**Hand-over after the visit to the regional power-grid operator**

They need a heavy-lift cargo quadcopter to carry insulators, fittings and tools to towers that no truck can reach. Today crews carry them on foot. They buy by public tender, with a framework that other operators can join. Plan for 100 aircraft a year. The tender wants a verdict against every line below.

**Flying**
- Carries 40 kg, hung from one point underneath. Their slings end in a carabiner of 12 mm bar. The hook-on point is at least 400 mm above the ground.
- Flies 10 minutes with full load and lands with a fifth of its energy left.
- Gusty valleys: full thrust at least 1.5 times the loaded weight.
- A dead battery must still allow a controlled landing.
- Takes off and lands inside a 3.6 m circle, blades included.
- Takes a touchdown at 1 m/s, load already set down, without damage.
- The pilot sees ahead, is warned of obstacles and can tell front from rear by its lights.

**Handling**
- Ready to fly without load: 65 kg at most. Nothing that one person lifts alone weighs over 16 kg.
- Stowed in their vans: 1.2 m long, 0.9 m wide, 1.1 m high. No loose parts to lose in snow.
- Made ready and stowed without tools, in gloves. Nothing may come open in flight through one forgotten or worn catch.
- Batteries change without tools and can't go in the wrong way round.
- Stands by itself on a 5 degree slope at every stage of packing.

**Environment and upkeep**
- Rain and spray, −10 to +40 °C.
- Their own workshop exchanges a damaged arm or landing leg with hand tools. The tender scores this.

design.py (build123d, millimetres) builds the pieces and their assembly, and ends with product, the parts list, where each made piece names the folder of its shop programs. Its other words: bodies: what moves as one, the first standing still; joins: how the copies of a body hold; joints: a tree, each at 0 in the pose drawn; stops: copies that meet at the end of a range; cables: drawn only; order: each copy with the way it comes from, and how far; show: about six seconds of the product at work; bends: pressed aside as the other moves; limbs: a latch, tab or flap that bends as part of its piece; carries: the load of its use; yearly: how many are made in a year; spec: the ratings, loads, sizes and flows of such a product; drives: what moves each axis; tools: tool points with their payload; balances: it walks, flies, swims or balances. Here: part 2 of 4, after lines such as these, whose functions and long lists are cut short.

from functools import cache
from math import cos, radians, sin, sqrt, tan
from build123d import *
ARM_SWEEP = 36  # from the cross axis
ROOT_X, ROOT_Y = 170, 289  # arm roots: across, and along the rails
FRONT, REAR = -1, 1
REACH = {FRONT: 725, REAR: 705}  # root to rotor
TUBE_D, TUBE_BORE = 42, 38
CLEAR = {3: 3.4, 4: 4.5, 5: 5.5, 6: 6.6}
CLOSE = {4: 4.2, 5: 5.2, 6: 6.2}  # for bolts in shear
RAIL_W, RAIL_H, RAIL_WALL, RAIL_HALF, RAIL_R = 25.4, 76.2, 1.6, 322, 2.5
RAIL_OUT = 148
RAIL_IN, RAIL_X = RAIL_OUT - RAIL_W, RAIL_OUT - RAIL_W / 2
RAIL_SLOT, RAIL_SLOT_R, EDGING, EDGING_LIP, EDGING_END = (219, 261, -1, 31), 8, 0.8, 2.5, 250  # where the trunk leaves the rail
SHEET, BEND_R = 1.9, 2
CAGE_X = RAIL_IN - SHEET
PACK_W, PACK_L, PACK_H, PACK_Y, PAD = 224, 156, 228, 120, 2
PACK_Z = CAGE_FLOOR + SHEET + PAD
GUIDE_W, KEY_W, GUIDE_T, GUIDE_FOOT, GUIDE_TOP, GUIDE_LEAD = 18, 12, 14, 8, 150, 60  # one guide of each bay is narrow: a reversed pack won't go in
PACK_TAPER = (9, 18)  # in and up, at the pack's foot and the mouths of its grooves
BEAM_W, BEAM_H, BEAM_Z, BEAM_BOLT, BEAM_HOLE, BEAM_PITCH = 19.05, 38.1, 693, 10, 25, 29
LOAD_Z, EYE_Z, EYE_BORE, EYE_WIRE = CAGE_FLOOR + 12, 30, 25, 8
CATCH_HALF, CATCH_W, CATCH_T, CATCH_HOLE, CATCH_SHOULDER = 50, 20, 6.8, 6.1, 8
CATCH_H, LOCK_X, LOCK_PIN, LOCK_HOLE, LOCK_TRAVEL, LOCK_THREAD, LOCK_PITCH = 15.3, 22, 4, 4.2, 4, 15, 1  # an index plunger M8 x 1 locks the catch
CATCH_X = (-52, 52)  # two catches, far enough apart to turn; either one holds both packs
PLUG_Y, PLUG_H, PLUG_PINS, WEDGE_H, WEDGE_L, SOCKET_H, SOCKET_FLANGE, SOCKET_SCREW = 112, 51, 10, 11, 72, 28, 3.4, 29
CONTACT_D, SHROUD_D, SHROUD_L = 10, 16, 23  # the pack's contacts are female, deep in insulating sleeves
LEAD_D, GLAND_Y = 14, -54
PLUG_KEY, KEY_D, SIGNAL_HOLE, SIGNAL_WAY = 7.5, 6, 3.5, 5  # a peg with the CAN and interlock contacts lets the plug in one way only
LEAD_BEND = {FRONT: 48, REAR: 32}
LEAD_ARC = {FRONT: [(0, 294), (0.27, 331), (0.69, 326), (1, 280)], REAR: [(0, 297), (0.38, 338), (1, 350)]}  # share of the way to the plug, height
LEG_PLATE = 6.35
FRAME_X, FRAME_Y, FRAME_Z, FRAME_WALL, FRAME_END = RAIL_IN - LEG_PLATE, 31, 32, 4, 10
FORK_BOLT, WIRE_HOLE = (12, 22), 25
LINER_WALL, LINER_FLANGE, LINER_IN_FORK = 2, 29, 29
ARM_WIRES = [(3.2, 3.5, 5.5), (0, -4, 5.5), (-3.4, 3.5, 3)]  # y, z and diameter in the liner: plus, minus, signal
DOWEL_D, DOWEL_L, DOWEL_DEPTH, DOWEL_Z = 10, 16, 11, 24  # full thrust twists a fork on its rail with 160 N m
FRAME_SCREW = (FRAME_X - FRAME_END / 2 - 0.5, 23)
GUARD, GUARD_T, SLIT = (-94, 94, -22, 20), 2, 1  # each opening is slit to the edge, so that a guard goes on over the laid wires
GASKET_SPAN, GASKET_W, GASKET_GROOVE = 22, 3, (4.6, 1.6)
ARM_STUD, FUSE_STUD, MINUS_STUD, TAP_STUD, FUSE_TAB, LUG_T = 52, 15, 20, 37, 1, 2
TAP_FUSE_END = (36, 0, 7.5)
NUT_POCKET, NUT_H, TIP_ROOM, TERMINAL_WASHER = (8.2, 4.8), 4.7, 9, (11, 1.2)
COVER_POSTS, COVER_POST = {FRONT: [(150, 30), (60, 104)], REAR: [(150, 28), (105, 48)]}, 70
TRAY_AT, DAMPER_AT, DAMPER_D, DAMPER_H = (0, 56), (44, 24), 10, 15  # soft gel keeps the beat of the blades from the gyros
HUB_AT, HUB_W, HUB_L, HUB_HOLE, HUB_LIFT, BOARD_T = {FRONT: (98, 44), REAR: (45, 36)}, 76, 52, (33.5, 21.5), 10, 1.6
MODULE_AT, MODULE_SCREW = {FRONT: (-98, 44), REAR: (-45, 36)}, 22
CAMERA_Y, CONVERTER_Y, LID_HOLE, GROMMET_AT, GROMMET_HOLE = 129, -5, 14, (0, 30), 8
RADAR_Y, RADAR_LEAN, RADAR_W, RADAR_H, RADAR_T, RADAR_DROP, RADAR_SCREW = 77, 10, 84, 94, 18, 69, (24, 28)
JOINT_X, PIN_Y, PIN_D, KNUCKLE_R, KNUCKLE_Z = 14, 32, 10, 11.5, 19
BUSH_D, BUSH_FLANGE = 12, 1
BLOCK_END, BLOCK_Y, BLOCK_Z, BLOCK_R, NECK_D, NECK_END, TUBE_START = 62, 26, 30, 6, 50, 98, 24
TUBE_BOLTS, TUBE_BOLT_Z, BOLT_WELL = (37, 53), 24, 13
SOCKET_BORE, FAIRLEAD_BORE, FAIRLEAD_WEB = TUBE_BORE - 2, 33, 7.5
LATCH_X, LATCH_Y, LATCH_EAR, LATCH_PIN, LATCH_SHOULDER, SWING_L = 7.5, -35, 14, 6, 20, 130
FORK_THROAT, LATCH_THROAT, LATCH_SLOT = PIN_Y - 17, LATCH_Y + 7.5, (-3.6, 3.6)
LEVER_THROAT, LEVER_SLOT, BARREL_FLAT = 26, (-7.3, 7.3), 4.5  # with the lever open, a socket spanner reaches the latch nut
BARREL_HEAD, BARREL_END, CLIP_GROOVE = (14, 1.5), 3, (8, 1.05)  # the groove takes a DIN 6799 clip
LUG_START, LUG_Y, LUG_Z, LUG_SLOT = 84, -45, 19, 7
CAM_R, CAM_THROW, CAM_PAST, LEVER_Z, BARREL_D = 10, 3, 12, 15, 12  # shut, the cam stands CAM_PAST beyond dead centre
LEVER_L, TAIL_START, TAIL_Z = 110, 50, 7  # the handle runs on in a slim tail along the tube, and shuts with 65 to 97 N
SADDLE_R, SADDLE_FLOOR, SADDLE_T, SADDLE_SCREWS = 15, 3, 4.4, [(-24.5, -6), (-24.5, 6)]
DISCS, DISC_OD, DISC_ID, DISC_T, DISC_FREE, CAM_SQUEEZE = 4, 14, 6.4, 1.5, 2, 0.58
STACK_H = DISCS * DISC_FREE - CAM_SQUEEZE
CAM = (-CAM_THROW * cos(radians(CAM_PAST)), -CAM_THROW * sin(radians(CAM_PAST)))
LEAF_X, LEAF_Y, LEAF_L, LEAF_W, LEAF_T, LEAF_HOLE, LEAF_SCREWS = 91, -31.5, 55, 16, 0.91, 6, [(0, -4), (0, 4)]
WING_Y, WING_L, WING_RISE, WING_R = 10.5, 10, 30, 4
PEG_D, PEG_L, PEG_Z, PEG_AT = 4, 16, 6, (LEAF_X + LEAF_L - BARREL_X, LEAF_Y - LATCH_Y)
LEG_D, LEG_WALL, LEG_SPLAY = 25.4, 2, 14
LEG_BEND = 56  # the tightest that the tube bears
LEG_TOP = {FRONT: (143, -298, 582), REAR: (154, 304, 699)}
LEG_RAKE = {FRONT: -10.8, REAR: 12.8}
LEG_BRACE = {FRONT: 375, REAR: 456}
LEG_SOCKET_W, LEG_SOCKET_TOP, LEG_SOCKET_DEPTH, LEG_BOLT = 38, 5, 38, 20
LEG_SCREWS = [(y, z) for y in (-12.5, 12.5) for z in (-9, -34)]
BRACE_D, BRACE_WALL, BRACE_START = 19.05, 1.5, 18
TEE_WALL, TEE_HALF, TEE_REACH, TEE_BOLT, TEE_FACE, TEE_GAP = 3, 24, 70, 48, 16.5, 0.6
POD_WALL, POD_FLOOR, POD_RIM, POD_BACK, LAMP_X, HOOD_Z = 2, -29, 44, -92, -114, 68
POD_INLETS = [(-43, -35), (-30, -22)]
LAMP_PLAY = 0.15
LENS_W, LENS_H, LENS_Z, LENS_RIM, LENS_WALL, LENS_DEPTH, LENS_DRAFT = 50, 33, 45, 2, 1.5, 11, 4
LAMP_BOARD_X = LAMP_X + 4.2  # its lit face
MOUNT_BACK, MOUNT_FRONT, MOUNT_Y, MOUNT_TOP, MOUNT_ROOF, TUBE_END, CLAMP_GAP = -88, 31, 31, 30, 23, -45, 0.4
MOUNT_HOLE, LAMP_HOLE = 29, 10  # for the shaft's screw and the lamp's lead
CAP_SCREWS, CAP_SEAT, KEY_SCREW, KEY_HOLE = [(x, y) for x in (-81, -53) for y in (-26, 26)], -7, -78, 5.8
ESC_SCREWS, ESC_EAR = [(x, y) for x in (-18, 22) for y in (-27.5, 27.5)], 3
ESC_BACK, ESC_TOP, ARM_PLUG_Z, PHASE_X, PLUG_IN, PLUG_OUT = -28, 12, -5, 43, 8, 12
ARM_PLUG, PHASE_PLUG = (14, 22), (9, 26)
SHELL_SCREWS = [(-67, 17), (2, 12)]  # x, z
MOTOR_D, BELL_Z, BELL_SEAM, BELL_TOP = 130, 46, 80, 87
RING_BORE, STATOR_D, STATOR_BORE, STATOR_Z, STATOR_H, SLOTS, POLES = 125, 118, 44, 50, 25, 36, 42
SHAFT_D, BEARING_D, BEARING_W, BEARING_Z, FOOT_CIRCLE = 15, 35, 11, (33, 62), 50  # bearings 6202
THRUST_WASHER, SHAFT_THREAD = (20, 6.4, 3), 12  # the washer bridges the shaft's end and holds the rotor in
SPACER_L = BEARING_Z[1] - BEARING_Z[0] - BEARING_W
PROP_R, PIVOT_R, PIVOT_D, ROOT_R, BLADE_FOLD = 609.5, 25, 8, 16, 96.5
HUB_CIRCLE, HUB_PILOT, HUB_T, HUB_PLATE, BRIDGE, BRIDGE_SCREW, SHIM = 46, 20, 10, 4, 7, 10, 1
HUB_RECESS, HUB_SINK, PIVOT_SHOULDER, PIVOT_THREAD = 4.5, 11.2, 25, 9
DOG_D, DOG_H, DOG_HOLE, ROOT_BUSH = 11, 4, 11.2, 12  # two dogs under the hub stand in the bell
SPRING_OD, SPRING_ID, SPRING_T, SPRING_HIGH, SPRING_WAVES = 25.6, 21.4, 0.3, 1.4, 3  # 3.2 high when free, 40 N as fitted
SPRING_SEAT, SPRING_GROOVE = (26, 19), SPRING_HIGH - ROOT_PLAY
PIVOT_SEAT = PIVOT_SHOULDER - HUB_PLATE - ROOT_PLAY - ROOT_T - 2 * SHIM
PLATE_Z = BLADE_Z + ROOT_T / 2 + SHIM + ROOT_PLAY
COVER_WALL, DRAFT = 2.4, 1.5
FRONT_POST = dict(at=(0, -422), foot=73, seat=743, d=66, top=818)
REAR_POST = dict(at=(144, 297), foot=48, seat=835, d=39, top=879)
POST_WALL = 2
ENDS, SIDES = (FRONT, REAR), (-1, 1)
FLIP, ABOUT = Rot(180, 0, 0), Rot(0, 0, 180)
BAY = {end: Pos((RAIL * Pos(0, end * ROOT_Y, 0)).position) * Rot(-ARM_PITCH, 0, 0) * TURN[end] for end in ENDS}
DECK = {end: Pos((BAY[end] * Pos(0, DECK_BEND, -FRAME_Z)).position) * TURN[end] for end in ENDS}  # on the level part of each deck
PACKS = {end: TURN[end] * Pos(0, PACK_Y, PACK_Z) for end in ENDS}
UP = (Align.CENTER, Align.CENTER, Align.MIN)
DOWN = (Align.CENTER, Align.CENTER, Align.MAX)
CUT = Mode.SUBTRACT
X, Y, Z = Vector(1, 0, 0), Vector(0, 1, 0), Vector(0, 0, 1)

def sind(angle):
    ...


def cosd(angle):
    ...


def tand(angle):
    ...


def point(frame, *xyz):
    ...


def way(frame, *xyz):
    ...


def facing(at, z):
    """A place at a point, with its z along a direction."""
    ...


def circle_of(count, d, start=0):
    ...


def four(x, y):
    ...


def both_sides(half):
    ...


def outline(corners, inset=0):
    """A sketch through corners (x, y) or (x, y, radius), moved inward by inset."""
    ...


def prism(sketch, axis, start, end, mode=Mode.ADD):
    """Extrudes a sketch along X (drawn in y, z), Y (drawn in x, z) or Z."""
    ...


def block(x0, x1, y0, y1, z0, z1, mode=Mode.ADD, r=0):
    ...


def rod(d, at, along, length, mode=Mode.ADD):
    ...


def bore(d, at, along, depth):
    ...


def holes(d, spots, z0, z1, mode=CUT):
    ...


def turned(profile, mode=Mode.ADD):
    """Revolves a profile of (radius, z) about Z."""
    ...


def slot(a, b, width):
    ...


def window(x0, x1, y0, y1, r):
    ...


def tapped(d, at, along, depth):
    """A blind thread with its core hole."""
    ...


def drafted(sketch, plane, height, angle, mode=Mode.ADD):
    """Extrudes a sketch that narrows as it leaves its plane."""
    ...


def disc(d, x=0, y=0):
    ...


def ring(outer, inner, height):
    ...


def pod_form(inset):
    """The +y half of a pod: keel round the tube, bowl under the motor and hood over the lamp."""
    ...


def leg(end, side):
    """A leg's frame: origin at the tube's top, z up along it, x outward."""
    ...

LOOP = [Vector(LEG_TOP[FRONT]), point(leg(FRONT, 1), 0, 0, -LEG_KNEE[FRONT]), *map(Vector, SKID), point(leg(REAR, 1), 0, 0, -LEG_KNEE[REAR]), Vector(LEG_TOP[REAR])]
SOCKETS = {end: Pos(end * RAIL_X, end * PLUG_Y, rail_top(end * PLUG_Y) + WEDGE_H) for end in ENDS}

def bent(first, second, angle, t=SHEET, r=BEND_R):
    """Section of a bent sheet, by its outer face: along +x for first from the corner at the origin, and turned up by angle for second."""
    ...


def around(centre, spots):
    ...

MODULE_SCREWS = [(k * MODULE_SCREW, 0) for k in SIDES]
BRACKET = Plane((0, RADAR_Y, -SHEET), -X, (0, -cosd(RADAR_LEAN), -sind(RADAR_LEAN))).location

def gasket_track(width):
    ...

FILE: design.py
def radome(post):
    r, height = post["d"] / 2, post["top"] - post["seat"]
    top = r - height * tand(DRAFT)
    with BuildPart() as cap:
        turned([(r - POST_WALL, 0), (r, 0), (top, height, 4), (0, height), (0, height - POST_WALL), (top - POST_WALL, height - POST_WALL, 2)])
    return cap.part


def make_front_post():
    return radome(FRONT_POST)


def make_rear_post():
    return radome(REAR_POST)


# ================================================================ arm hinge and latch
def from_bay(x, y):
    """A bay's point in the frame of its hinge."""
    return (x - ROOT_X) * cosd(ARM_SWEEP) + y * sind(ARM_SWEEP), (x - ROOT_X) * sind(ARM_SWEEP) - y * cosd(ARM_SWEEP)


FORK_NORMAL = Vector(cosd(ARM_SWEEP), sind(ARM_SWEEP), 0)


def lead_in(d, at, along, size=0.4):
    with Locations(facing(at, along)):
        Cone(d / 2 + size, d / 2, size, align=UP, mode=CUT)


def make_hinge_fork():
    with BuildSketch() as plan:
        add(outline([(*from_bay(RAIL_OUT, -FRAME_Y), 2), (*from_bay(RAIL_OUT, 40), 4), (JOINT_X, LATCH_Y - 7, 4), (JOINT_X, PIN_Y),
                     (JOINT_X - KNUCKLE_R * sind(34), PIN_Y + KNUCKLE_R * cosd(34))]))
        add(disc(2 * KNUCKLE_R, JOINT_X, PIN_Y))
        fillet(plan.vertices().sort_by_distance((JOINT_X, PIN_Y - KNUCKLE_R))[0], 6)
    gap = KNUCKLE_Z + BUSH_FLANGE + 0.05
    with BuildPart() as fork:
        prism(plan.sketch, "Z", -FRAME_Z, FRAME_Z)
        block(-50, 40, FORK_THROAT, 60, -gap, gap, CUT)
        for z0, z1 in [(-FRAME_Z, -LATCH_EAR), LATCH_SLOT, (LATCH_EAR, FRAME_Z)]:
            block(-30, 30, -60, LATCH_THROAT, z0, z1, CUT)
        holes(PIN_D, [(JOINT_X, PIN_Y)], -FRAME_Z, FRAME_Z)
        holes(5, [(LATCH_X, LATCH_Y)], -LATCH_EAR, 0)
        holes(LATCH_PIN, [(LATCH_X, LATCH_Y)], LATCH_EAR - LATCH_SHOULDER, LATCH_EAR)
        for k in SIDES:
            lead_in(PIN_D, (JOINT_X, PIN_Y, k * FRAME_Z), Z * -k)
            bore(DOWEL_D, (*from_bay(RAIL_OUT, 0), k * DOWEL_Z), FORK_NORMAL, DOWEL_DEPTH)
        bore(WIRE_HOLE, (*from_bay(RAIL_OUT, 0), 0), FORK_NORMAL, 70)
        for y, z in four(*FORK_BOLT):
            tapped(6, (*from_bay(RAIL_OUT, y), z), FORK_NORMAL, 15)
    return fork.part


def bolt_way():
    return slot((LATCH_Y + 1, 0), (LUG_Y - 9, 0), LUG_SLOT)


def make_arm_socket():
    with BuildSketch() as plan:
        add(outline([(JOINT_X, -BLOCK_Y), (BLOCK_END, -BLOCK_Y), (BLOCK_END, BLOCK_Y), (JOINT_X, BLOCK_Y)]))
        add(disc(2 * KNUCKLE_R, JOINT_X, PIN_Y))
        fillet([plan.vertices().sort_by_distance(near)[0] for near in [(JOINT_X, PIN_Y - KNUCKLE_R), (JOINT_X + 10, BLOCK_Y)]], 6)
    with BuildSketch() as neck:
        add([disc(NECK_D), outline([(0, -LUG_Z), (0, LUG_Z), (LUG_Y, LUG_Z, 5), (LUG_Y, -LUG_Z, 5)])])
        fillet([neck.vertices().sort_by_distance((-17, k * LUG_Z))[0] for k in SIDES], 10)
    with BuildPart() as socket:
        prism(neck.sketch, "X", BLOCK_END, NECK_END)
        prism(outline([(BLOCK_END - 9, -BLOCK_Y), (LUG_START, -BLOCK_Y, 6), (LUG_START, -60), (BLOCK_END - 9, -60)]), "Z", -40, 40, CUT)
        prism(bolt_way(), "X", BLOCK_END, NECK_END, CUT)
        prism(window(-BLOCK_Y, BLOCK_Y, -BLOCK_Z, BLOCK_Z, BLOCK_R), "X", JOINT_X, BLOCK_END)
        block(0, JOINT_X + 14, PIN_Y - 18, 50, -40, 40, CUT, 6)
        prism(plan.sketch, "Z", -KNUCKLE_Z, KNUCKLE_Z)
        holes(BUSH_D, [(JOINT_X, PIN_Y)], -40, 40)
        bore(TUBE_D + 0.1, (NECK_END, 0, 0), -X, NECK_END - TUBE_START)
        lead_in(TUBE_D + 0.1, (NECK_END, 0, 0), -X)
        bore(SOCKET_BORE, (TUBE_START, 0, 0), -X, 30)
        holes(CLOSE[4], [(x, 0) for x in TUBE_BOLTS], -40, 40)
        for k in SIDES:
            lead_in(BUSH_D, (JOINT_X, PIN_Y, k * KNUCKLE_Z), Z * -k)
            for x in TUBE_BOLTS:
                bore(BOLT_WELL, (x, 0, k * TUBE_BOLT_Z), Z * k, 10)
            for x, y in around((LEAF_X, LEAF_Y), LEAF_SCREWS):  # on both faces, for left and right arms
                tapped(3, (x, y, k * LUG_Z), Z * -k, 6.5)
        for y, z in SADDLE_SCREWS:
            tapped(3, (NECK_END, y, z), -X, 7)
    return socket.part


def make_cam_saddle():
    """Greased bronze. Its hollow beds the cam, and keeps the swing bolt in its slot."""
    with BuildPart() as saddle:
        block(NECK_END, NECK_END + SADDLE_T, LUG_Y + 1, -TUBE_D / 2 - 0.5, -LEVER_Z, LEVER_Z)
        holes(2 * SADDLE_R, [(NECK_END + SADDLE_FLOOR + SADDLE_R, LATCH_Y)], -LEVER_Z, LEVER_Z)
        prism(bolt_way(), "X", NECK_END, NECK_END + SADDLE_T, CUT)
        for y, z in SADDLE_SCREWS:
            bore(CLEAR[3], (NECK_END, y, z), X, SADDLE_T)
    return saddle.part


def leaf_plan(span):
    """The safety catch from above, with its wings reaching to span."""
    half = [(-6, LEAF_W / 2, 2), (LEAF_L - 9, LEAF_W / 2, 1), (LEAF_L - 9, span), (LEAF_L + 7, span)]
    with BuildSketch() as plan:
        add(outline([*half, *[(x, -y, *r) for x, y, *r in reversed(half)]]))
        add([disc(LEAF_HOLE, LEAF_L), *[disc(CLEAR[3], *spot) for spot in LEAF_SCREWS]], mode=CUT)
    return plan.sketch


def make_safety_catch():
    """The closing lever's peg lifts it by a wing; a finger lifts it there with 15 N to let the lever go."""
    with BuildPart() as leaf:
        prism(Pos(-WING_Y, 0) * bent(WING_Y, WING_L, WING_RISE, LEAF_T, WING_R), "X", -LEAF_L, 2 * LEAF_L)
        mirror(about=Plane.XZ)
        prism(leaf_plan(WING_Y + WING_L), "Z", -1, WING_L, Mode.INTERSECT)
    return leaf.part


PIN_PROFILE = [(0, 3), (7.5, 3), (8, 2.5), (8, 0), (PIN_D / 2 - 0.02, 0), (PIN_D / 2 - 0.02, 1.1 - 2 * FRAME_Z), (4.4, 0.5 - 2 * FRAME_Z), (3.1, 0.5 - 2 * FRAME_Z),
               (3.1, -1.5 - 2 * FRAME_Z), (4, -1.5 - 2 * FRAME_Z), (4, -12 - 2 * FRAME_Z), (3.1, -13 - 2 * FRAME_Z), (0, -13 - 2 * FRAME_Z)]  # M8 end


def make_hinge_pin():
    with BuildPart() as pin:
        turned(PIN_PROFILE)
        for k in SIDES:  # flats for a 13 mm spanner
            block(k * 6.5, k * 10, -10, 10, 0, 3, CUT)
    return pin.part


def make_latch_lever():
    """About its barrel. The handle rests on the tube, and its tip stands off for a finger."""
    tube = -LATCH_Y - TUBE_D / 2
    with BuildSketch() as plan:
        add(outline([(CAM[0], CAM[1] - CAM_R), (22, -8, 40), (TAIL_START, tube - 6, 30), (LEVER_L - 21, tube - 5, 20), (LEVER_L - 1.5, tube - 12, 2), (LEVER_L, tube - 7.5, 2),
                     (LEVER_L - 19, tube, 10), (42, tube, 10), (22, 6, 20), (CAM[0] + CAM_R * cosd(82), CAM[1] + CAM_R * sind(82))]))
        add(disc(2 * CAM_R, *CAM))
    with BuildPart() as lever:
        prism(plan.sketch, "Z", -LEVER_Z, LEVER_Z)
        prism(window(-30, LEVER_THROAT, *LEVER_SLOT, 6), "Y", -20, 20, CUT)
        holes(BARREL_D, [(0, 0)], -LEVER_Z, LEVER_Z)
        for k in SIDES:
            block(TAIL_START, LEVER_L + 1, -20, 20, *sorted((k * TAIL_Z, k * LEVER_Z)), CUT)
            bore(PEG_D, (*PEG_AT, k * PEG_Z), Z * k, LEVER_Z)
    return lever.part


BARREL_TOP, BARREL_FOOT, GROOVE_Z = LEVER_Z + BARREL_END, -LEVER_Z - BARREL_HEAD[1], LEVER_Z + 0.1
BARREL_PROFILE = [(0, BARREL_TOP), (BARREL_D / 2 - 0.5, BARREL_TOP), (BARREL_D / 2 - 0.025, BARREL_TOP - 0.5), (BARREL_D / 2 - 0.025, -GROOVE_Z),
                  (BARREL_HEAD[0] / 2, -GROOVE_Z), (BARREL_HEAD[0] / 2, BARREL_FOOT), (0, BARREL_FOOT)]


def make_latch_barrel():
    """The swing bolt passes through it, and the latch nut bears on its flat."""
    with BuildPart() as barrel:
        turned(BARREL_PROFILE)
        prism(disc(2 * BARREL_D) - disc(CLIP_GROOVE[0]), "Z", GROOVE_Z, GROOVE_Z + CLIP_GROOVE[1], CUT)
        block(BARREL_FLAT, BARREL_D, -BARREL_D, BARREL_D, BARREL_FOOT, BARREL_TOP, CUT)
        bore(CLOSE[6], (-BARREL_D, 0, 0), X, 2 * BARREL_D)
        holes(4, [(0, 0)], 0, BARREL_TOP)
    return barrel.part


def make_wire_liner():
    """Carries an arm's wires through end frame, leg plate, rail and fork, and lines these up for their bolts."""
    r, end = WIRE_HOLE / 2 - 0.1, RAIL_OUT - FRAME_X + FRAME_END + LINER_IN_FORK
    with BuildPart() as liner:
        turned([(r - LINER_WALL, -LINER_WALL, 1.5), (LINER_FLANGE / 2, -LINER_WALL), (LINER_FLANGE / 2, 0), (r, 0), (r, end, 0.5), (r - LINER_WALL, end, 1.4)])
    return liner.part


def make_wire_seal():
    """Shuts the liner and grips each wire, so that folding doesn't pull at the lugs."""
    with BuildPart() as seal:
        rod(LINER_FLANGE, (0, 0, 0), Z, GUARD_T)
        for y, z, d in ARM_WIRES:
            holes(d, [(y, z)], 0, GUARD_T)
            prism(slot((y, z), (5 * y, 5 * z), SLIT), "Z", 0, GUARD_T, CUT)
    return seal.part


def make_tube_fairlead():
    """Lines the socket's mouth, and sheathes the two cross bolts where the wires slide past."""
    nose, body, inner, end = SOCKET_BORE / 2 - 0.15, TUBE_BORE / 2 - 0.15, FAIRLEAD_BORE / 2, TUBE_BOLTS[1] + 7
    with BuildPart() as fairlead:
        revolve(outline([(JOINT_X + 0.3, inner, 1), (JOINT_X + 0.3, nose), (TUBE_START, nose), (TUBE_START, body), (end, body, 0.8), (end, inner, 1.2)]), Axis.X)
        with BuildPart():
            prism(slot(*[(x, 0) for x in TUBE_BOLTS], FAIRLEAD_WEB), "Z", -body, body)
            rod(2 * nose, (0, 0, 0), X, end, Mode.INTERSECT)
        holes(CLEAR[4], [(x, 0) for x in TUBE_BOLTS], -TUBE_D, TUBE_D)
    return fairlead.part


def arm_tube(end):
    with BuildPart() as tube:
        prism(disc(TUBE_D) - disc(TUBE_BORE), "X", TUBE_START, REACH[end] + TUBE_END)
        holes(CLOSE[4], [(x, 0) for x in TUBE_BOLTS], -TUBE_D, TUBE_D)
        holes(KEY_HOLE, [(REACH[end] + KEY_SCREW, 0)], 0, TUBE_D)
    return tube.part


def make_front_arm_tube():
    return arm_tube(FRONT)


def make_rear_arm_tube():
    return arm_tube(REAR)


# ================================================================ pod
def make_motor_mount():
    with BuildPart() as mount:
        block(MOUNT_BACK, MOUNT_FRONT, -MOUNT_Y, MOUNT_Y, CLAMP_GAP, MOUNT_TOP, r=2)
        block(TUBE_END, MOUNT_FRONT + 20, 7 - MOUNT_Y, MOUNT_Y - 7, 0, MOUNT_ROOF, CUT, 6)
        bore(TUBE_D, (MOUNT_BACK, 0, 0), X, TUBE_END - MOUNT_BACK + 3)
        rod(BEARING_D - 0.05, (0, 0, MOUNT_TOP), Z, BEARING_Z[0] - MOUNT_TOP)  # centres the motor and backs its lower bearing
        holes(MOUNT_HOLE, [(0, 0)], 0, BEARING_Z[0])
        holes(CLEAR[5], circle_of(4, FOOT_CIRCLE, 45), 0, MOUNT_TOP)
        holes(LAMP_HOLE, [(TUBE_END + 8, 10)], 0, MOUNT_TOP)
        holes(5, [(KEY_SCREW, 0)], 0, MOUNT_TOP)
        for x, y in CAP_SCREWS:
            tapped(4, (x, y, CLAMP_GAP), Z, 10)
        for x, y in ESC_SCREWS:
            tapped(3, (x, y, CLAMP_GAP), Z, 8)
        for side in SIDES:
            (x0, z0), (x1, z1) = SHELL_SCREWS
            tapped(4, (x0, side * MOUNT_Y, z0), Y * -side, 8)
            bore(4, (x1, side * MOUNT_Y, z1), Y * -side, 8)
    return mount.part


def make_clamp_cap():
    with BuildPart() as cap:
        prism(outline(both_sides([(MOUNT_Y, -CLAMP_GAP), (MOUNT_Y, -9, 3), (12, -25, 12)])) - disc(TUBE_D), "X", MOUNT_BACK, TUBE_END)
        holes(CLEAR[4], CAP_SCREWS, -30, 0)
        for x, y in CAP_SCREWS:
            prism(slot((x, y), (x, 1.5 * y), 8), "Z", -30, CAP_SEAT, CUT)
    return cap.part


def screw_well(x, z, inset):
    """A pocket of the pod shell that reaches in to the motor mount."""
    with BuildPart() as well:
        with Locations(facing((x, MOUNT_Y + inset, z), Y)):
            Cone(6.5 - inset, 7.5 - inset, 36, align=UP)
    return well.part


def pod_openings():
    """For the tube, the lens, the speed controller's fins and its cooling air."""
    wide, high = LENS_W / 2 + 0.15, LENS_H / 2 + 0.15
    with BuildPart() as room:
        rod(TUBE_D + 0.6, (POD_BACK - 10, 0, 0), X, 16)
        prism(outline([(0, LENS_Z - high - 0.4), (wide, LENS_Z - high, 4), (wide, LENS_Z + high, 4), (0, LENS_Z + high + 0.4)]), "X", LAMP_X - 2, LAMP_X + 3)
        for x0, x1 in [(-17, 45), *POD_INLETS]:
            prism(outline([(x0, 0), (x0 + 1, 17.5, 2.5), (x1 - 1, 17.5, 2.5), (x1, 0)]), "Z", POD_FLOOR - 3, POD_FLOOR + 4)
    return room.part


@cache
def make_left_pod_shell():
    rib = LAMP_BOARD_X + BOARD_T + 0.05
    with BuildPart() as inside:
        add([screw_well(x, z, 0) for x, z in SHELL_SCREWS])
        for z in (LENS_Z - 12, LENS_Z + 9):  # ribs behind the lamp board
            drafted(window(rib - 0.3, rib + 5, z - 1.1, z + 1.1, 0), Plane.XZ.offset(-45), 22, 1)
            drafted(window(LAMP_X, rib + 1, z - 1.1, z + 1.1, 0), Plane.XZ.offset(-45), 45 - LENS_W / 2 - LENS_RIM - LAMP_PLAY, 1)  # and a step beside it
        for k in SIDES:  # ledges over and under its edges
            edge = LENS_Z + k * (LENS_H / 2 + LENS_RIM + LAMP_PLAY - 18 * tand(0.5))
            drafted(window(LAMP_BOARD_X, rib, edge, edge + k * 4, 0), Plane.XZ.offset(-45), 27, 0.5)
        add(pod_form(POD_WALL / 2), mode=Mode.INTERSECT)
    with BuildPart() as shell:
        add(pod_form(0))
        add(pod_form(POD_WALL), mode=CUT)
        add(inside.part)
        add([screw_well(x, z, POD_WALL) for x, z in SHELL_SCREWS], mode=CUT)
        add(pod_openings(), mode=CUT)
        for x, z in SHELL_SCREWS:
            bore(CLEAR[4], (x, MOUNT_Y - 1, z), Y, 5)
    return shell.part


def make_right_pod_shell():
    with BuildPart() as shell:
        mirror(make_left_pod_shell(), Plane.XZ)
    return shell.part


def make_lens():
    w, h = LENS_W / 2, LENS_H / 2
    with BuildPart() as lens:
        drafted(window(-w, w, -h, h, 5), Plane.XY.offset(LENS_WALL), LENS_DEPTH - LENS_WALL, LENS_DRAFT)
        fillet(lens.faces().sort_by(Axis.Z)[-1].edges(), 2)
        block(-w - LENS_RIM, w + LENS_RIM, -h - LENS_RIM, h + LENS_RIM, 0, LENS_WALL, r=3)
        drafted(window(LENS_WALL - w, w - LENS_WALL, LENS_WALL - h, h - LENS_WALL, 3.5), Plane.XY, LENS_DEPTH - LENS_WALL, LENS_DRAFT, CUT)
    return lens.part


def make_lamp_board():
    with BuildPart() as board:
        Box(LENS_W + 2 * LENS_RIM, LENS_H + 2 * LENS_RIM, BOARD_T, align=UP)
    return board.part


# ================================================================ motor and hub; base, bell and shaft at their heights in the pod
BEARING_TOP = BEARING_Z[1] + BEARING_W
# the stator is pressed onto a knurl, 0.04 tight before knurling, with retaining compound
BASE_OUTSIDE = [(STATOR_BORE / 2 - 0.5, BEARING_TOP + 2.5), (STATOR_BORE / 2 + 0.02, BEARING_TOP + 1), (STATOR_BORE / 2 + 0.02, STATOR_Z),
                (25, STATOR_Z), (31, STATOR_Z - 4), (31, MOUNT_TOP)]
BASE_INSIDE = [(BEARING_D / 2 + 0.5, MOUNT_TOP), (BEARING_D / 2, MOUNT_TOP + 1), (BEARING_D / 2, BEARING_TOP), (15, BEARING_TOP), (15, BEARING_TOP + 2.5)]
# the flux ring is pressed onto a knurl, 0.08 tight before knurling, with retaining compound
BELL_OUTSIDE = [(48, BELL_TOP), (MOTOR_D / 2 - 2, BELL_TOP - 2.5), (MOTOR_D / 2, BELL_TOP - 4.5), (MOTOR_D / 2, BELL_SEAM), (RING_BORE / 2 + 0.04, BELL_SEAM),
                (RING_BORE / 2 + 0.04, BELL_SEAM - 4), (RING_BORE / 2 - 0.4, BELL_SEAM - 5)]
BELL_UNDER = [(60, BELL_SEAM - 5), (60, BELL_TOP - 5), (32, BELL_TOP - 5), (32, BELL_TOP - 10), (10.2, BELL_TOP - 10), (10.2, BEARING_TOP)]
# 0.04 tight in the bell, k5 in the bearings; it ends short, so that its screw clamps the inner rings
SHAFT_PROFILE = [(0, BELL_TOP + 4), (HUB_PILOT / 2 - 0.6, BELL_TOP + 4), (HUB_PILOT / 2 - 0.03, BELL_TOP + 3.4), (HUB_PILOT / 2 - 0.03, BELL_TOP), (SHAFT_D / 2 + 0.02, BELL_TOP),
                 (SHAFT_D / 2 + 0.02, BEARING_TOP + 1), (SHAFT_D / 2 + 0.003, BEARING_TOP), (SHAFT_D / 2 + 0.003, BEARING_Z[0] + 1.6),
                 (SHAFT_D / 2 - 0.5, BEARING_Z[0] + 0.6), (0, BEARING_Z[0] + 0.6)]


def make_motor_base():
    with BuildPart() as base:
        turned(BASE_OUTSIDE + BASE_INSIDE)
        for x, y in circle_of(4, FOOT_CIRCLE, 45):
            tapped(5, (x, y, MOUNT_TOP), Z, 11)
    return base.part


def make_motor_bell():
    vent = outline([(33, -9, 4), (54, -21, 4), (58, 0, 40), (54, 21, 4), (33, 9, 4)])
    with BuildPart() as bell:
        turned([(SHAFT_D / 2, BELL_TOP), *BELL_OUTSIDE, *BELL_UNDER, (SHAFT_D / 2, BEARING_TOP)])
        lead_in(SHAFT_D, (0, 0, BELL_TOP), -Z)
        for k in range(6):  # cooling vents
            prism(Rot(0, 0, 60 * k) * vent, "Z", BELL_SEAM, BELL_TOP, CUT)
        holes(5, circle_of(4, HUB_CIRCLE, 45), BEARING_TOP, BELL_TOP)
        holes(DOG_HOLE, circle_of(2, 2 * PIVOT_R), BEARING_TOP, BELL_TOP)
    return bell.part


def make_flux_ring():
    return ring(MOTOR_D, RING_BORE, BELL_SEAM - BELL_Z)


def make_motor_shaft():
    with BuildPart() as shaft:
        turned(SHAFT_PROFILE)
        tapped(6, (0, 0, SHAFT_PROFILE[-1][1]), Z, SHAFT_THREAD)
    return shaft.part


INNER_SPACER, OUTER_SPACER = (20, SHAFT_D + 0.2), (BEARING_D - 0.2, 31)  # outside, bore


def make_inner_spacer():
    return ring(*INNER_SPACER, SPACER_L)


def make_outer_spacer():
    return ring(*OUTER_SPACER, SPACER_L)


PIVOTS, BRIDGE_SCREWS = [(k * PIVOT_R, 0) for k in (1, -1)], [(0, k * BRIDGE_SCREW) for k in SIDES]


def make_propeller_hub():
    top = PLATE_Z - BELL_TOP
    with BuildPart() as hub:
        prism(outline(both_sides([(22, -25, 10), (PIVOT_R + ROOT_R - 1, -10, 10), (PIVOT_R + ROOT_R - 1, 10, 10), (22, 25, 10)])), "Z", 0, HUB_T)
        block(-BRIDGE, BRIDGE, -ROOT_R, ROOT_R, HUB_T, top, r=1)  # spaces the plate and stops the folded blades
        holes(HUB_PILOT, [(0, 0)], 0, HUB_RECESS)
        lead_in(HUB_PILOT, (0, 0, 0), Z)
        holes(DOG_D, PIVOTS, -DOG_H, 0, Mode.ADD)
        holes(6, PIVOTS, -DOG_H, HUB_T)
        holes(PIVOT_D, PIVOTS, HUB_T - PIVOT_SEAT, HUB_T)  # the bolt's shoulder takes the pull here, not its thread
        for x, y in PIVOTS:
            lead_in(PIVOT_D, (x, y, HUB_T), -Z)
        with Locations(*[(x, y, HUB_T) for x, y in circle_of(4, HUB_CIRCLE, 45)]):
            Cylinder(CLEAR[5] / 2, HUB_T, align=DOWN, mode=CUT)
            Cone(CLEAR[5] / 2, HUB_SINK / 2, (HUB_SINK - CLEAR[5]) / 2, align=DOWN, mode=CUT)
        for x, y in BRIDGE_SCREWS:
            tapped(4, (x, y, top), -Z, 9.5)
    return hub.part


def make_hub_plate():
    groove = ring(*SPRING_SEAT, SPRING_GROOVE)
    with BuildPart() as plate:
        prism(slot(*PIVOTS, 2 * ROOT_R - 2), "Z", 0, HUB_PLATE)
        holes(PIVOT_D, PIVOTS, 0, HUB_PLATE)
        with Locations(*PIVOTS):
            add(groove, mode=CUT)
        holes(CLEAR[4], BRIDGE_SCREWS, 0, HUB_PLATE)
    return plate.part


def make_blade_washer():
    return ring(2 * ROOT_R - 2, PIVOT_D + 0.4, SHIM)


# ================================================================ landing gear
LEG_CORNERS = [(end, side) for side in SIDES for end in ENDS]
LEGS = [leg(end, side) for end, side in LEG_CORNERS]
TEES = [leg(end, side) * Pos(0, 0, -LEG_BRACE[end]) for end, side in LEG_CORNERS]
INBOARD = Vector(-cosd(LEG_SPLAY), 0, sind(LEG_SPLAY))  # in a leg's frame


def leg_seat(end):
    """The face of the left leg plate that the leg's socket is screwed to."""
    return Pos(RAIL_IN, *LEG_TOP[end][1:]) * Rot(LEG_RAKE[end], 0, 0)


@cache
def make_left_landing_loop():
    """Bent as T4 and aged to T6: a landing at 1 m/s gives 185 of the 240 MPa that it then bears."""
    with BuildPart() as loop:
        with BuildLine() as path:
            FilletPolyline(*LOOP, radius=LEG_BEND)
        with BuildSketch(Plane(leg(FRONT, 1))):
            Circle(LEG_D / 2)
            Circle(LEG_D / 2 - LEG_WALL, mode=CUT)
        sweep(path=path.wire())
        for end in ENDS:
            bore(CLOSE[5], point(leg(end, 1), 0, -LEG_D, -LEG_BOLT), way(leg(end, 1), 0, 1, 0), 2 * LEG_D)
            bore(CLOSE[4], point(leg(end, 1), 0, -LEG_D, -LEG_BRACE[end]), way(leg(end, 1), 0, 1, 0), 2 * LEG_D)
    return loop.part


def make_right_landing_loop():
    with BuildPart() as loop:
        mirror(make_left_landing_loop(), Plane.YZ)
    return loop.part


def leg_socket(end):
    seat, half = leg(end, 1).inverse() * leg_seat(end), LEG_SOCKET_W / 2
    with BuildPart() as socket:
        prism(slot((-60, 0), (0, 0), LEG_SOCKET_W), "Z", -LEG_SOCKET_DEPTH, LEG_SOCKET_TOP)
        split(bisect_by=Plane(origin=seat.position, z_dir=INBOARD), keep=Keep.BOTTOM)
        bore(LEG_D + 0.2, (0, 0, 0), -Z, LEG_SOCKET_DEPTH)
        lead_in(LEG_D + 0.2, (0, 0, -LEG_SOCKET_DEPTH), Z)
        bore(CLOSE[5], (0, -half, -LEG_BOLT), Y, LEG_SOCKET_W)
        for y, z in LEG_SCREWS:
            tapped(5, point(seat, 0, y, z), -INBOARD, 9)
    return socket.part


def make_front_leg_socket():
    return leg_socket(FRONT)


def make_rear_leg_socket():
    return leg_socket(REAR)


def leg_plate(end):
    """Clamped between rail and end frame. Drawn flat: x and y are the bay's y and z."""
    spot = lambda y, z: tuple(point(BAY[end].inverse() * leg_seat(end), 0, y, z))[1:]
    with BuildPart() as plate:
        prism(outline([(FRAME_Y, -FRAME_Z, 20), (FRAME_Y, FRAME_Z, 5), (-FRAME_Y, FRAME_Z, 5), (-FRAME_Y, -FRAME_Z, 10), (*spot(-21 * end, -43), 6), (*spot(21 * end, -43), 6),
                       (*spot(21 * end, 0), 20)]), "Z", 0, LEG_PLATE)
        holes(CLEAR[6], four(*FORK_BOLT), 0, LEG_PLATE)
        holes(WIRE_HOLE, [(0, 0)], 0, LEG_PLATE)
        holes(CLEAR[5], [spot(y, z) for y, z in LEG_SCREWS], 0, LEG_PLATE)
    return plate.part


def make_front_leg_plate():
    return leg_plate(FRONT)


def make_rear_leg_plate():
    return leg_plate(REAR)


BRACE_AT = {end: point(leg(end, 1), 0, 0, -LEG_BRACE[end]) for end in ENDS}


def brace(end):
    half = BRACE_AT[end].X
    with BuildPart() as tube:
        prism(disc(BRACE_D) - disc(BRACE_D - 2 * BRACE_WALL), "X", BRACE_START - half, half - BRACE_START)
        for side in SIDES:
            bore(CLOSE[4], (side * (half - TEE_BOLT), -BRACE_D, 0), Y, 2 * BRACE_D)
    return tube.part


def make_front_brace():
    return brace(FRONT)


def make_rear_brace():
    return brace(REAR)


def sleeve_form(d, start, end, wall):
    """A solid sleeve along z with bevelled ends."""
    with BuildPart() as form:
        turned([(0, start), (d / 2 - 1, start), (d / 2 + wall, start + 2), (d / 2 + wall, end - 2), (d / 2 - 1, end), (0, end)])
    return form.part


@cache
def make_tee_half():
    with BuildPart() as half:
        add(sleeve_form(LEG_D, -TEE_HALF, TEE_HALF, TEE_WALL))
        add(Rot(0, LEG_SPLAY - 90, 0) * sleeve_form(BRACE_D, 0, TEE_REACH, TEE_WALL))
        with Locations(*[facing(INBOARD * along, Y) for along in (0, TEE_BOLT)]):
            Cone(6.5, 5, TEE_FACE, align=UP)
            Cone(2.2, 2.4, TEE_FACE, align=UP, mode=CUT)
        bore(LEG_D, (0, 0, -40), Z, 80)
        bore(BRACE_D, (0, 0, 0), INBOARD, 80)
        split(bisect_by=Plane.XZ.offset(-TEE_GAP / 2), keep=Keep.BOTTOM)
    return half.part


def make_tee_mate():
    with BuildPart() as half:
        mirror(make_tee_half(), Plane.XZ)
    return half.part

# ================================================================ bought units
def make_battery_pack():
    w, l, catch, (taper, rise) = PACK_W / 2, PACK_L / 2, BEAM_Z + BEAM_H / 2 - PACK_Z, PACK_TAPER
    with BuildPart() as pack:
        block(-w, w, -l, l, 0, PACK_H, r=10)
        chamfer(pack.edges().group_by(Axis.Z)[0] + pack.edges().group_by(Axis.Z)[-1], 2)
        prism(window(-w - 1, w + 1, -l - 1, l + 1, 0) - window(0.8 - w, w - 0.8, 0.8 - l, l - 0.8, 9), "Z", PACK_H - 56, PACK_H - 55, CUT)  # the lid's seam
        for side, half in zip(SIDES, (KEY_W / 2 + 0.5, GUIDE_W / 2 + 0.5)):
            groove = outline(both_sides([(half + taper, 0), (half, rise), (half, PACK_H)]))
            prism(groove, "X", *sorted((side * (CAGE_X - GUIDE_T - 0.5), side * w)), CUT)
            prism(outline([(side * (l - taper), 0), (side * l, 0), (side * l, rise)]), "X", -w, w, CUT)
            block(side * (w - 16), side * 130, -36, 58, PACK_H - 44, PACK_H, CUT, 6)  # grip recess and its finger slot
            block(side * (w - 36), side * w, -28, 50, PACK_H - 36, PACK_H - 14, CUT, 4)
        block(-24, 24, l - 17, l - 5, PACK_H - 1.5, PACK_H, CUT, 2)  # charge display with the on and off key
        for x in CATCH_X:
            block(x - 36, x + 36, -l, 10 - l, catch - 1, catch + CATCH_T + 1, CUT)
        block(-14, 14, GLAND_Y - 12, GLAND_Y + 12, PACK_H, PACK_H + 8, r=4)
        holes(LEAD_D + 0.1, [(0, GLAND_Y)], PACK_H - 8, PACK_H + 8)  # the lead is potted in here
    return pack.part


def plug_at(end):
    return point(PACKS[end].inverse() * SOCKETS[end], 0, 0, SOCKET_H)


def pack_lead(end):
    """The pack's own twin lead and moulded plug, as they lie when plugged in."""
    plug = plug_at(end)
    corners = [(0, PACK_H - 8), *LEAD_ARC[end], (1, plug.Z + PLUG_H - 20)]
    with BuildPart() as lead:
        with BuildLine() as path:
            FilletPolyline(*[(f * plug.X, GLAND_Y + f * (plug.Y - GLAND_Y), z) for f, z in corners], radius=LEAD_BEND[end])
        with BuildSketch(Plane.XY.offset(PACK_H - 8)):
            add(disc(LEAD_D, 0, GLAND_Y))
        sweep(path=path.wire())
        with Locations((0, GLAND_Y, PACK_H + 8)):
            Cone(LEAD_D / 2 + 2.5, LEAD_D / 2 + 1.5, 10, align=UP)
        grip = both_sides([(22, 0), (22, 11, 8), (11, 29, 8), (11, PLUG_H, 2)])
        prism(Pos(plug.Y, plug.Z) * outline(grip), "X", plug.X - 12, plug.X + 12)
        contacts = [(plug.X, plug.Y + k * PLUG_PINS) for k in SIDES]
        holes(SHROUD_D - 0.3, contacts, plug.Z - SHROUD_L, plug.Z, Mode.ADD)
        holes(CONTACT_D + 0.05, contacts, plug.Z - SHROUD_L, plug.Z)
        holes(KEY_D - 0.3, [(plug.X + PLUG_KEY, plug.Y)], plug.Z - 10, plug.Z, Mode.ADD)  # makes last and breaks first
    return lead.part


def make_front_pack_lead():
    return pack_lead(FRONT)


def make_rear_pack_lead():
    return pack_lead(REAR)


def make_pack_socket():
    """Its pins have insulating tips, and stand below the rims of two drained wells."""
    floor = SOCKET_H - SHROUD_L - 1
    with BuildPart() as socket:
        block(-12, 12, 1 - WEDGE_L / 2, WEDGE_L / 2 - 1, 0, SOCKET_FLANGE, r=5)
        block(-12, 12, -22, 22, 0, SOCKET_H, r=2)
        for k in SIDES:
            bore(SHROUD_D, (0, k * PLUG_PINS, floor), Z, SOCKET_H)
            bore(2, (0, k * PLUG_PINS, floor + 0.8), X, 12)
            rod(CONTACT_D, (0, k * PLUG_PINS, 0), Z, SOCKET_H - 5)
        holes(KEY_D, [(PLUG_KEY, 0)], SOCKET_H - 11, SOCKET_H)
        holes(CLEAR[4], [(0, k * SOCKET_SCREW) for k in SIDES], 0, SOCKET_H)
    return socket.part


def module(width, length, height):
    """A cased unit on z = 0, with two M4 holes underneath."""
    with BuildPart() as case:
        block(-width / 2, width / 2, -length / 2, length / 2, 0, height, r=4)
        chamfer(case.edges().group_by(Axis.Z)[-1], 1)
        holes(4, MODULE_SCREWS, 0, 8)
    return case.part


def sealed_module(width, length, height):
    """Its potted wires leave through a rubber neck in the lid's hole, inside a gasket."""
    with BuildPart() as case:
        add(module(width, length, height))
        prism(gasket_track(GASKET_GROOVE[0]), "Z", 0, GASKET_GROOVE[1], CUT)
        rod(LID_HOLE - 0.6, (0, 0, 0), -Z, 2 * SHEET)
    return case.part


def make_backup_converter():
    return sealed_module(76, 40, 16)


def make_converter():
    with BuildPart() as converter:
        add(sealed_module(114, 40, 32))
        block(-53, 53, -22, -16, 29, 32, r=1)  # the lip of its lid, and the tab on it
        block(-19, 19, -22, -16, 32, 34.5, r=1)
        for y in (-12, -4, 4, 12):
            block(-50, 50, y - 2, y + 2, 28, 32, CUT)
            for side in SIDES:
                block(side * 54, side * 58, y - 2, y + 2, 4, 26, CUT)
    return converter.part


def make_camera():
    with BuildPart() as camera:
        add(module(80, 40, 27))
        for d, x in [(16, 0), (12, -25), (12, 25)]:  # lens and searchlights
            bore(d, (x, 20, 14), -Y, 1.5)
    return camera.part


def make_radio():
    return module(62, 44, 18)


def make_gnss_receiver():
    return module(62, 44, 16)


def make_flight_controller():
    with BuildPart() as case:
        block(-36, 36, -26, 26, 0, 18, r=4)
        chamfer(case.edges().group_by(Axis.Z)[-1], 2)
        for x in (-22, -7, 8, 23):
            block(x - 5, x + 5, -26, -22, 6, 11, CUT)
    return case.part


def make_radar():
    with BuildPart() as radar:
        block(-RADAR_W / 2, RADAR_W / 2, -RADAR_H / 2, RADAR_H / 2, 0, RADAR_T, r=5)
        fillet(radar.edges().group_by(Axis.Z)[-1], 3)
        holes(4, four(*RADAR_SCREW), 0, 8)
    return radar.part


def antenna(d, height):
    with BuildPart() as body:
        turned([(0, 0), (d / 2, 0), (d / 2 - 1, height, 3), (0, height)])
    return body.part


def make_link_antenna():
    return antenna(48, 60)


def make_gnss_antenna():
    return antenna(28, 38)


def make_damper():
    with BuildPart() as damper:
        turned([(0, -10), (2, -10), (2, 0), (DAMPER_D / 2, 0), (DAMPER_D / 2, DAMPER_H), (2, DAMPER_H), (2, DAMPER_H + 10), (0, DAMPER_H + 10)])
    return damper.part


def make_fuse():
    with BuildPart() as fuse:
        block(-FUSE_STUD - 6, FUSE_STUD + 6, -6, 6, 0, FUSE_TAB, r=2)
        block(-6, 6, -6, 6, 0, 8, r=1)
        holes(CLEAR[5], [(k * FUSE_STUD, 0) for k in SIDES], 0, FUSE_TAB)
    return fuse.part


def lug(tube, width=11, end=22):
    """A crimped ring terminal; the wire leaves along +x."""
    start = 0.4 * end
    with BuildPart() as terminal:
        block(-width / 2, start + 3, -width / 2, width / 2, 0, LUG_T, r=4)
        rod(tube, (start, 0, tube / 2 + 0.2), X, end - start)
        bore(tube - 2, (start + 3, 0, tube / 2 + 0.2), X, end)
        holes(5.3, [(0, 0)], 0, LUG_T)
    return terminal.part


def make_tap_lug():
    return lug(4.8, 8.5, 16)


def make_tap_fuse():
    """A sealed fuse holder on its own ring terminal; the wire leaves along +x."""
    with BuildPart() as holder:
        block(-5, 13, -5, 5, 0, LUG_T, r=4)
        block(9, 13, -3, 3, 0, TAP_FUSE_END[2])
        rod(9, TAP_FUSE_END, -X, TAP_FUSE_END[0] - 8)
        holes(5.3, [(0, 0)], 0, LUG_T)
    return holder.part


def make_arm_lug():
    return lug(7)


def make_main_lug():
    return lug(9)


def keyed(size, grow=0):
    """A plug's outline, with two corners cut off."""
    w, l = size[0] / 2, size[1] / 2
    return outline([(-w, -l), (w - 3, -l), (w, 3 - l), (w, l - 3), (w - 3, l), (-w, l)], -grow)


def drive_plug(size):
    with BuildPart() as plug:
        prism(keyed(size), "Z", -PLUG_IN, 0)
        prism(keyed(size, 1), "Z", 0, PLUG_OUT)
    return plug.part


def make_arm_plug():
    return drive_plug(ARM_PLUG)


def make_phase_plug():
    return drive_plug(PHASE_PLUG)


ARM_INLET, PHASE_OUTLET = Plane((ESC_BACK, 0, ARM_PLUG_Z), Z, -X).location, Pos(PHASE_X, 0, ESC_TOP)


def make_speed_controller():
    with BuildPart() as esc:
        block(ESC_BACK, 50, -21, 21, -24, ESC_TOP, r=4)
        block(-24, 28, -MOUNT_Y, MOUNT_Y, CLAMP_GAP - ESC_EAR, CLAMP_GAP, r=3)
        holes(CLEAR[3], ESC_SCREWS, -5, 1)
        for y in range(-15, 16, 5):
            block(-13, 41, y - 1, y + 1, POD_FLOOR - 4, -24)
        for x in [*range(-12, 17, 4), *range(30, 47, 4)]:  # in the air that the motor's bell draws up through the pod
            prism(outline(both_sides([(23, -23), (30, -12), (30, -5)])), "X", x - 0.6, x + 0.6)
        for place, size in [(ARM_INLET, ARM_PLUG), (PHASE_OUTLET, PHASE_PLUG)]:
            extrude(place * keyed(size), PLUG_IN, dir=way(place, 0, 0, -1), mode=CUT)
    return esc.part


def make_stator_core():
    """Laminations on an aluminium spider."""
    r = STATOR_D / 2
    tooth = outline([(41, -2), (r - 2.5, -2), (r - 1.5, -4.1), (r - 0.15, -4.1), (r - 0.15, 4.1), (r - 1.5, 4.1), (r - 2.5, 2), (41, 2)])
    with BuildPart() as core:
        with BuildSketch():
            Circle(43)
            with PolarLocations(0, SLOTS):
                add(tooth)
            with PolarLocations(32, 8):
                Circle(7, mode=CUT)
            Circle(STATOR_BORE / 2, mode=CUT)
        extrude(amount=STATOR_H)
        lead_in(STATOR_BORE, (0, 0, 0), Z, 0.6)
    return core.part


def make_stator_winding():
    """A coil round each tooth, joined below by the ring of their leads."""
    with BuildPart() as coil:
        prism(window(-3.7, 3.7, -3, STATOR_H + 3, 0) - window(-2, 2, 0, STATOR_H, 0), "X", 44, STATOR_D / 2 - 3)
    with BuildPart() as winding:
        turned([(46, -4.5), (52, -4.5), (52, -2), (46, -2)])
        with PolarLocations(0, SLOTS):
            add(coil.part)
    return winding.part


def make_magnet_set():
    """The magnets, standing in their spacing ring."""
    r = RING_BORE / 2
    with BuildPart() as magnets:
        add(ring(RING_BORE - 0.1, STATOR_D + 1, STATOR_H + 2))
        with Locations((0, 0, 2)), PolarLocations(r - 1.5, POLES):
            Box(5, 1.4, STATOR_H, align=UP, mode=CUT)
    return magnets.part


def make_bearing_inner():
    return ring(21.4, SHAFT_D, BEARING_W)


def make_bearing_outer():
    with BuildPart() as outer:
        add(ring(BEARING_D, 21.5, BEARING_W))
        chamfer(outer.edges().filter_by(GeomType.CIRCLE).group_by(SortBy.RADIUS)[-1], 0.3)
    return outer.part


def make_hinge_bush():
    with BuildPart() as bush:
        turned([(PIN_D / 2, BUSH_FLANGE), (9, BUSH_FLANGE), (9, 0), (BUSH_D / 2, 0), (BUSH_D / 2, -7.4), (BUSH_D / 2 - 0.3, -8), (PIN_D / 2, -8)])
    return bush.part


def make_swing_bolt():
    """DIN 444, M6."""
    with BuildPart() as bolt:
        Cylinder(7, 7)
        rod(6, (4, 0, 0), X, SWING_L - 4)
        Cylinder(LATCH_PIN / 2 + 0.03, 7, mode=CUT)
    return bolt.part


def make_eye_stud():
    """The fixed part of the swivel eye, M8."""
    with BuildPart() as stud:
        hexagon(22, 0, 6)
        turned([(0, -15), (4, -15), (4, 6), (5, 6), (5, 10), (7.5, 10), (7.5, 13), (0, 13)])
    return stud.part


def make_load_eye():
    """It turns into the line of the sling."""
    with BuildPart() as eye:
        turned([(0, 6.1), (11, 6.1), (11, 16, 3), (0, 16)])
        with Locations(Location((0, 0, EYE_Z), (90, 0, 0))):
            Torus((EYE_BORE + EYE_WIRE) / 2, EYE_WIRE / 2)
        turned([(0, 6), (5.04, 6), (5.04, 10), (7.6, 10), (7.6, 13.1), (0, 13.1)], CUT)
    return eye.part


def make_lock_body():
    with BuildPart() as body:
        turned([(0, -LOCK_THREAD), (3.4, -LOCK_THREAD), (4, 0.6 - LOCK_THREAD), (4, 0), (0, 0)])
        hexagon(10, 0, 5)
        holes(LOCK_PIN + 0.06, [(0, 0)], -LOCK_THREAD, 5)
    return body.part


def make_lock_plunger():
    tip, r = -LOCK_THREAD - LOCK_TRAVEL, LOCK_PIN / 2
    with BuildPart() as plunger:
        turned([(0, tip), (r - 0.3, tip), (r, tip + 0.3), (r, 5), (5.5, 5), (5.5, 12, 5), (9, 15, 1), (9, 22, 4), (0, 22)])
    return plunger.part


def hexagon(flats, z0, z1, mode=Mode.ADD):
    prism(outline(circle_of(6, flats / cosd(30))), "Z", z0, z1, mode)


@cache
def screw(kind, d, length):
    """ISO 4762 "cap", ISO 7380 "button", ISO 10642 "sunk" or a flat-ended ISO 14585 "tapping" screw."""
    r = d / 2
    head = {"cap": [(r, 0), ({3: 2.75, 4: 3.5, 5: 4.25, 6: 5}.get(d), 0), ({3: 2.75, 4: 3.5, 5: 4.25, 6: 5}.get(d), d), (0, d)],
            "button": [(r, 0), (min(0.95 * d, 5.25), 0), (min(0.95 * d, 5.25), 0.08 * d), (0.75 * d, 0.35 * d), (0.42 * d, 0.55 * d), (0, 0.55 * d)],
            "sunk": [(r, -0.62 * d), (1.12 * d, 0), (0, 0)],
            "tapping": [(r, 0), (4, 0), (4, 2), (2.6, 3.5), (0, 3.5)]}[kind]
    tip = [(r - 0.6, -length), (r, 2 - length)] if kind == "tapping" else [(r - 0.4, -length), (r, 0.4 - length)]
    with BuildPart() as piece:
        turned([(0, -length), *tip, *head])
        hexagon((0.8 if kind == "cap" else 0.6) * d, head[-1][1] - 0.4 * d, head[-1][1], CUT)
    return piece.part


def shoulder_screw(d, length, thread, reach, head, height):
    with BuildPart() as piece:
        turned([(0, -reach), (thread / 2, -reach), (thread / 2, 0), (d / 2 - 0.015, 0), (d / 2 - 0.015, length), (head / 2, length), (head / 2, length + height, 0.5), (0, length + height)])
        hexagon(d / 2, length + 0.5, length + height, CUT)
    return piece.part


def make_terminal_screw():
    """With its captive conical washer, drawn pressed flat."""
    d, t = TERMINAL_WASHER
    with BuildPart() as piece:
        with Locations((0, 0, t)):
            add(screw("cap", 5, 14))
        rod(d, (0, 0, 0), Z, t)
    return piece.part


def make_terminal_nut():
    with BuildPart() as nut:
        hexagon(8, 0, NUT_H)
        holes(5, [(0, 0)], 0, NUT_H)
    return nut.part


def make_blade_bolt():
    return shoulder_screw(PIVOT_D, PIVOT_SHOULDER, 6, PIVOT_THREAD, 13, 3)


def make_blade_spring():
    """It presses the washers on the root, so that the blade stays where it is put."""
    wave = (SPRING_HIGH - SPRING_T) / 2
    rims = [Edge.make_spline([(d / 2 * cosd(a), d / 2 * sind(a), wave + wave * cosd(SPRING_WAVES * a)) for a in range(0, 360, 10)], periodic=True)
            for d in (SPRING_ID, SPRING_OD)]
    with BuildPart() as spring:
        extrude(Face.make_surface_from_curves(*rims), amount=SPRING_T, dir=Z)
    return spring.part


def make_thrust_washer():
    return ring(*THRUST_WASHER)


def make_catch_bolt():
    return shoulder_screw(6, CATCH_SHOULDER, 5, 8, 11, 3)


def make_catch_ring():
    """Squeezed a fifth under the bolt's head, it keeps the catch where it is turned."""
    with BuildPart() as o_ring:
        Torus(3.75, 0.75)
    return o_ring.part


def make_grommet():
    r = GROMMET_HOLE / 2
    with BuildPart() as grommet:
        turned([(2, 1.5), (r + 2, 1.5, 0.8), (r + 2, 0), (r, 0), (r, -SHEET), (r + 2, -SHEET), (r + 2, -SHEET - 1.5, 0.8), (2, -SHEET - 1.5)])
    return grommet.part


def make_slot_edging():
    """A soft channel round the edge of a rail's slot, where the trunk bends over it."""
    y0, y1, z0, z1 = RAIL_SLOT
    grown = lambda by: window(y0 - by, y1 + by, z0 - by, z1 + by, RAIL_SLOT_R + by)
    with BuildPart() as strip:
        prism(grown(EDGING_LIP) - grown(-EDGING), "X", -RAIL_WALL / 2 - EDGING, RAIL_WALL / 2 + EDGING)
        prism(grown(2 * EDGING_LIP) - grown(0), "X", -RAIL_WALL / 2, RAIL_WALL / 2, CUT)
        block(-5, 5, EDGING_END, RAIL_HALF, -RAIL_H, RAIL_H, CUT)
    return strip.part


@cache
def lock_nut(d):
    """ISO 10511."""
    flats, body, height = {4: (7, 3.2, 5), 5: (8, 4.7, 6.2), 6: (10, 5.2, 7), 8: (13, 6.8, 9.2)}[d]
    with BuildPart() as nut:
        hexagon(flats, 0, body)
        rod(0.9 * flats, (0, 0, 0), Z, height)
        holes(d, [(0, 0)], 0, height)
    return nut.part


def blind_rivet(grip):
    with BuildPart() as rivet:
        turned([(1.2, 1.7), (2.7, 1.4), (4.2, 0.6), (4.2, 0), (2, 0), (2, -grip), (2.7, -grip), (2.9, -grip - 1.6), (2.2, -grip - 4), (1.2, -grip - 4)])
    return rivet.part


def make_latch_screw():
    return shoulder_screw(LATCH_PIN, LATCH_SHOULDER, 5, 9.5, 10, 4.5)


def make_barrel_screw():
    """Its brass tip keeps the open lever from sliding along the bolt."""
    with BuildPart() as grub:
        turned([(0, 0), (0.95, 0), (0.95, 0.9), (2, 0.9), (2, 10), (0, 10)])
        hexagon(2, 7.5, 10, CUT)
    return grub.part


def make_barrel_clip():
    with BuildPart() as clip:
        add(ring(16, CLIP_GROOVE[0], 1))
        block(0, 10, -3.26, 3.26, 0, 1, CUT)
    return clip.part


def spring_pin(d, length):
    """ISO 8752."""
    r, wall = d / 2, d / 5
    with BuildPart() as pin:
        turned([(r - wall, 0), (r - wall / 2, 0), (r, wall), (r, length - wall), (r - wall / 2, length), (r - wall, length)])
        block(-0.06 * d, 0.06 * d, 0, d, 0, length, CUT)
    return pin.part


def make_fork_dowel():
    return spring_pin(DOWEL_D, DOWEL_L)


def make_lever_peg():
    return spring_pin(PEG_D, PEG_L)


def make_latch_spring():
    """DIN 6796 discs, stacked face to face, as squeezed."""
    high, inner, outer = STACK_H / DISCS, DISC_ID / 2, DISC_OD / 2
    with BuildPart() as stack:
        for k in range(DISCS):
            cone = [(inner, 0), (inner + 0.4, 0), (outer, high - DISC_T), (outer, high), (outer - 0.4, high), (inner, DISC_T)]
            turned([(r, k * high + (high - z if k % 2 else z)) for r, z in cone])
    return stack.part


def make_cover_insert():
    with BuildPart() as insert:
        turned([(2, -6), (2.5, -6), (2.5, 0), (2, 0)])
    return insert.part


def make_board_standoff():
    with BuildPart() as standoff:
        hexagon(5.5, 0, HUB_LIFT)
        holes(3, [(0, 0)], 0, HUB_LIFT)
    return standoff.part


def make_cover_standoff():
    with BuildPart() as standoff:
        hexagon(7, 0, COVER_POST)
        rod(4, (0, 0, 0), -Z, 6)
        holes(4, [(0, 0)], COVER_POST - 10, COVER_POST)
    return standoff.part


# ================================================================ where each copy stands
def each(frames, *places):
    return [frame * place for frame in frames for place in places]


def on_top(spots, z):
    return [Pos(x, y, z) for x, y in spots]


def beneath(spots, z):
    return [Pos(x, y, z) * FLIP for x, y in spots]


BAYS, DECKS = list(BAY.values()), list(DECK.values())
EDGEWISE = Plane.YZ.location  # stands a flat plate along the rails
BEAM = Pos(0, 0, BEAM_Z)
LOAD_BEAM = Pos(0, 0, LOAD_Z)
SEAL_X = FRAME_X - FRAME_END - LINER_WALL - GUARD_T
HUBS = [DECK[end] * Pos(*HUB_AT[end]) for end in ENDS]
MODULES = [DECK[end] * Pos(*MODULE_AT[end]) for end in ENDS] + [DECK[FRONT] * Pos(0, CAMERA_Y)]
TRAY, RADAR = DECK[FRONT] * Pos(*TRAY_AT), DECK[FRONT] * BRACKET * Pos(0, RADAR_DROP)
RIBS = each(DECKS[:1], *[Pos(side * FRAME_SCREW[0], 0) for side in SIDES])
CONVERTERS = each(BAYS, Pos(0, CONVERTER_Y, FRAME_Z + SHEET))
POSTS = [Pos(*FRONT_POST["at"], FRONT_POST["seat"])] + [Pos(side * REAR_POST["at"][0], REAR_POST["at"][1], REAR_POST["seat"]) for side in SIDES]
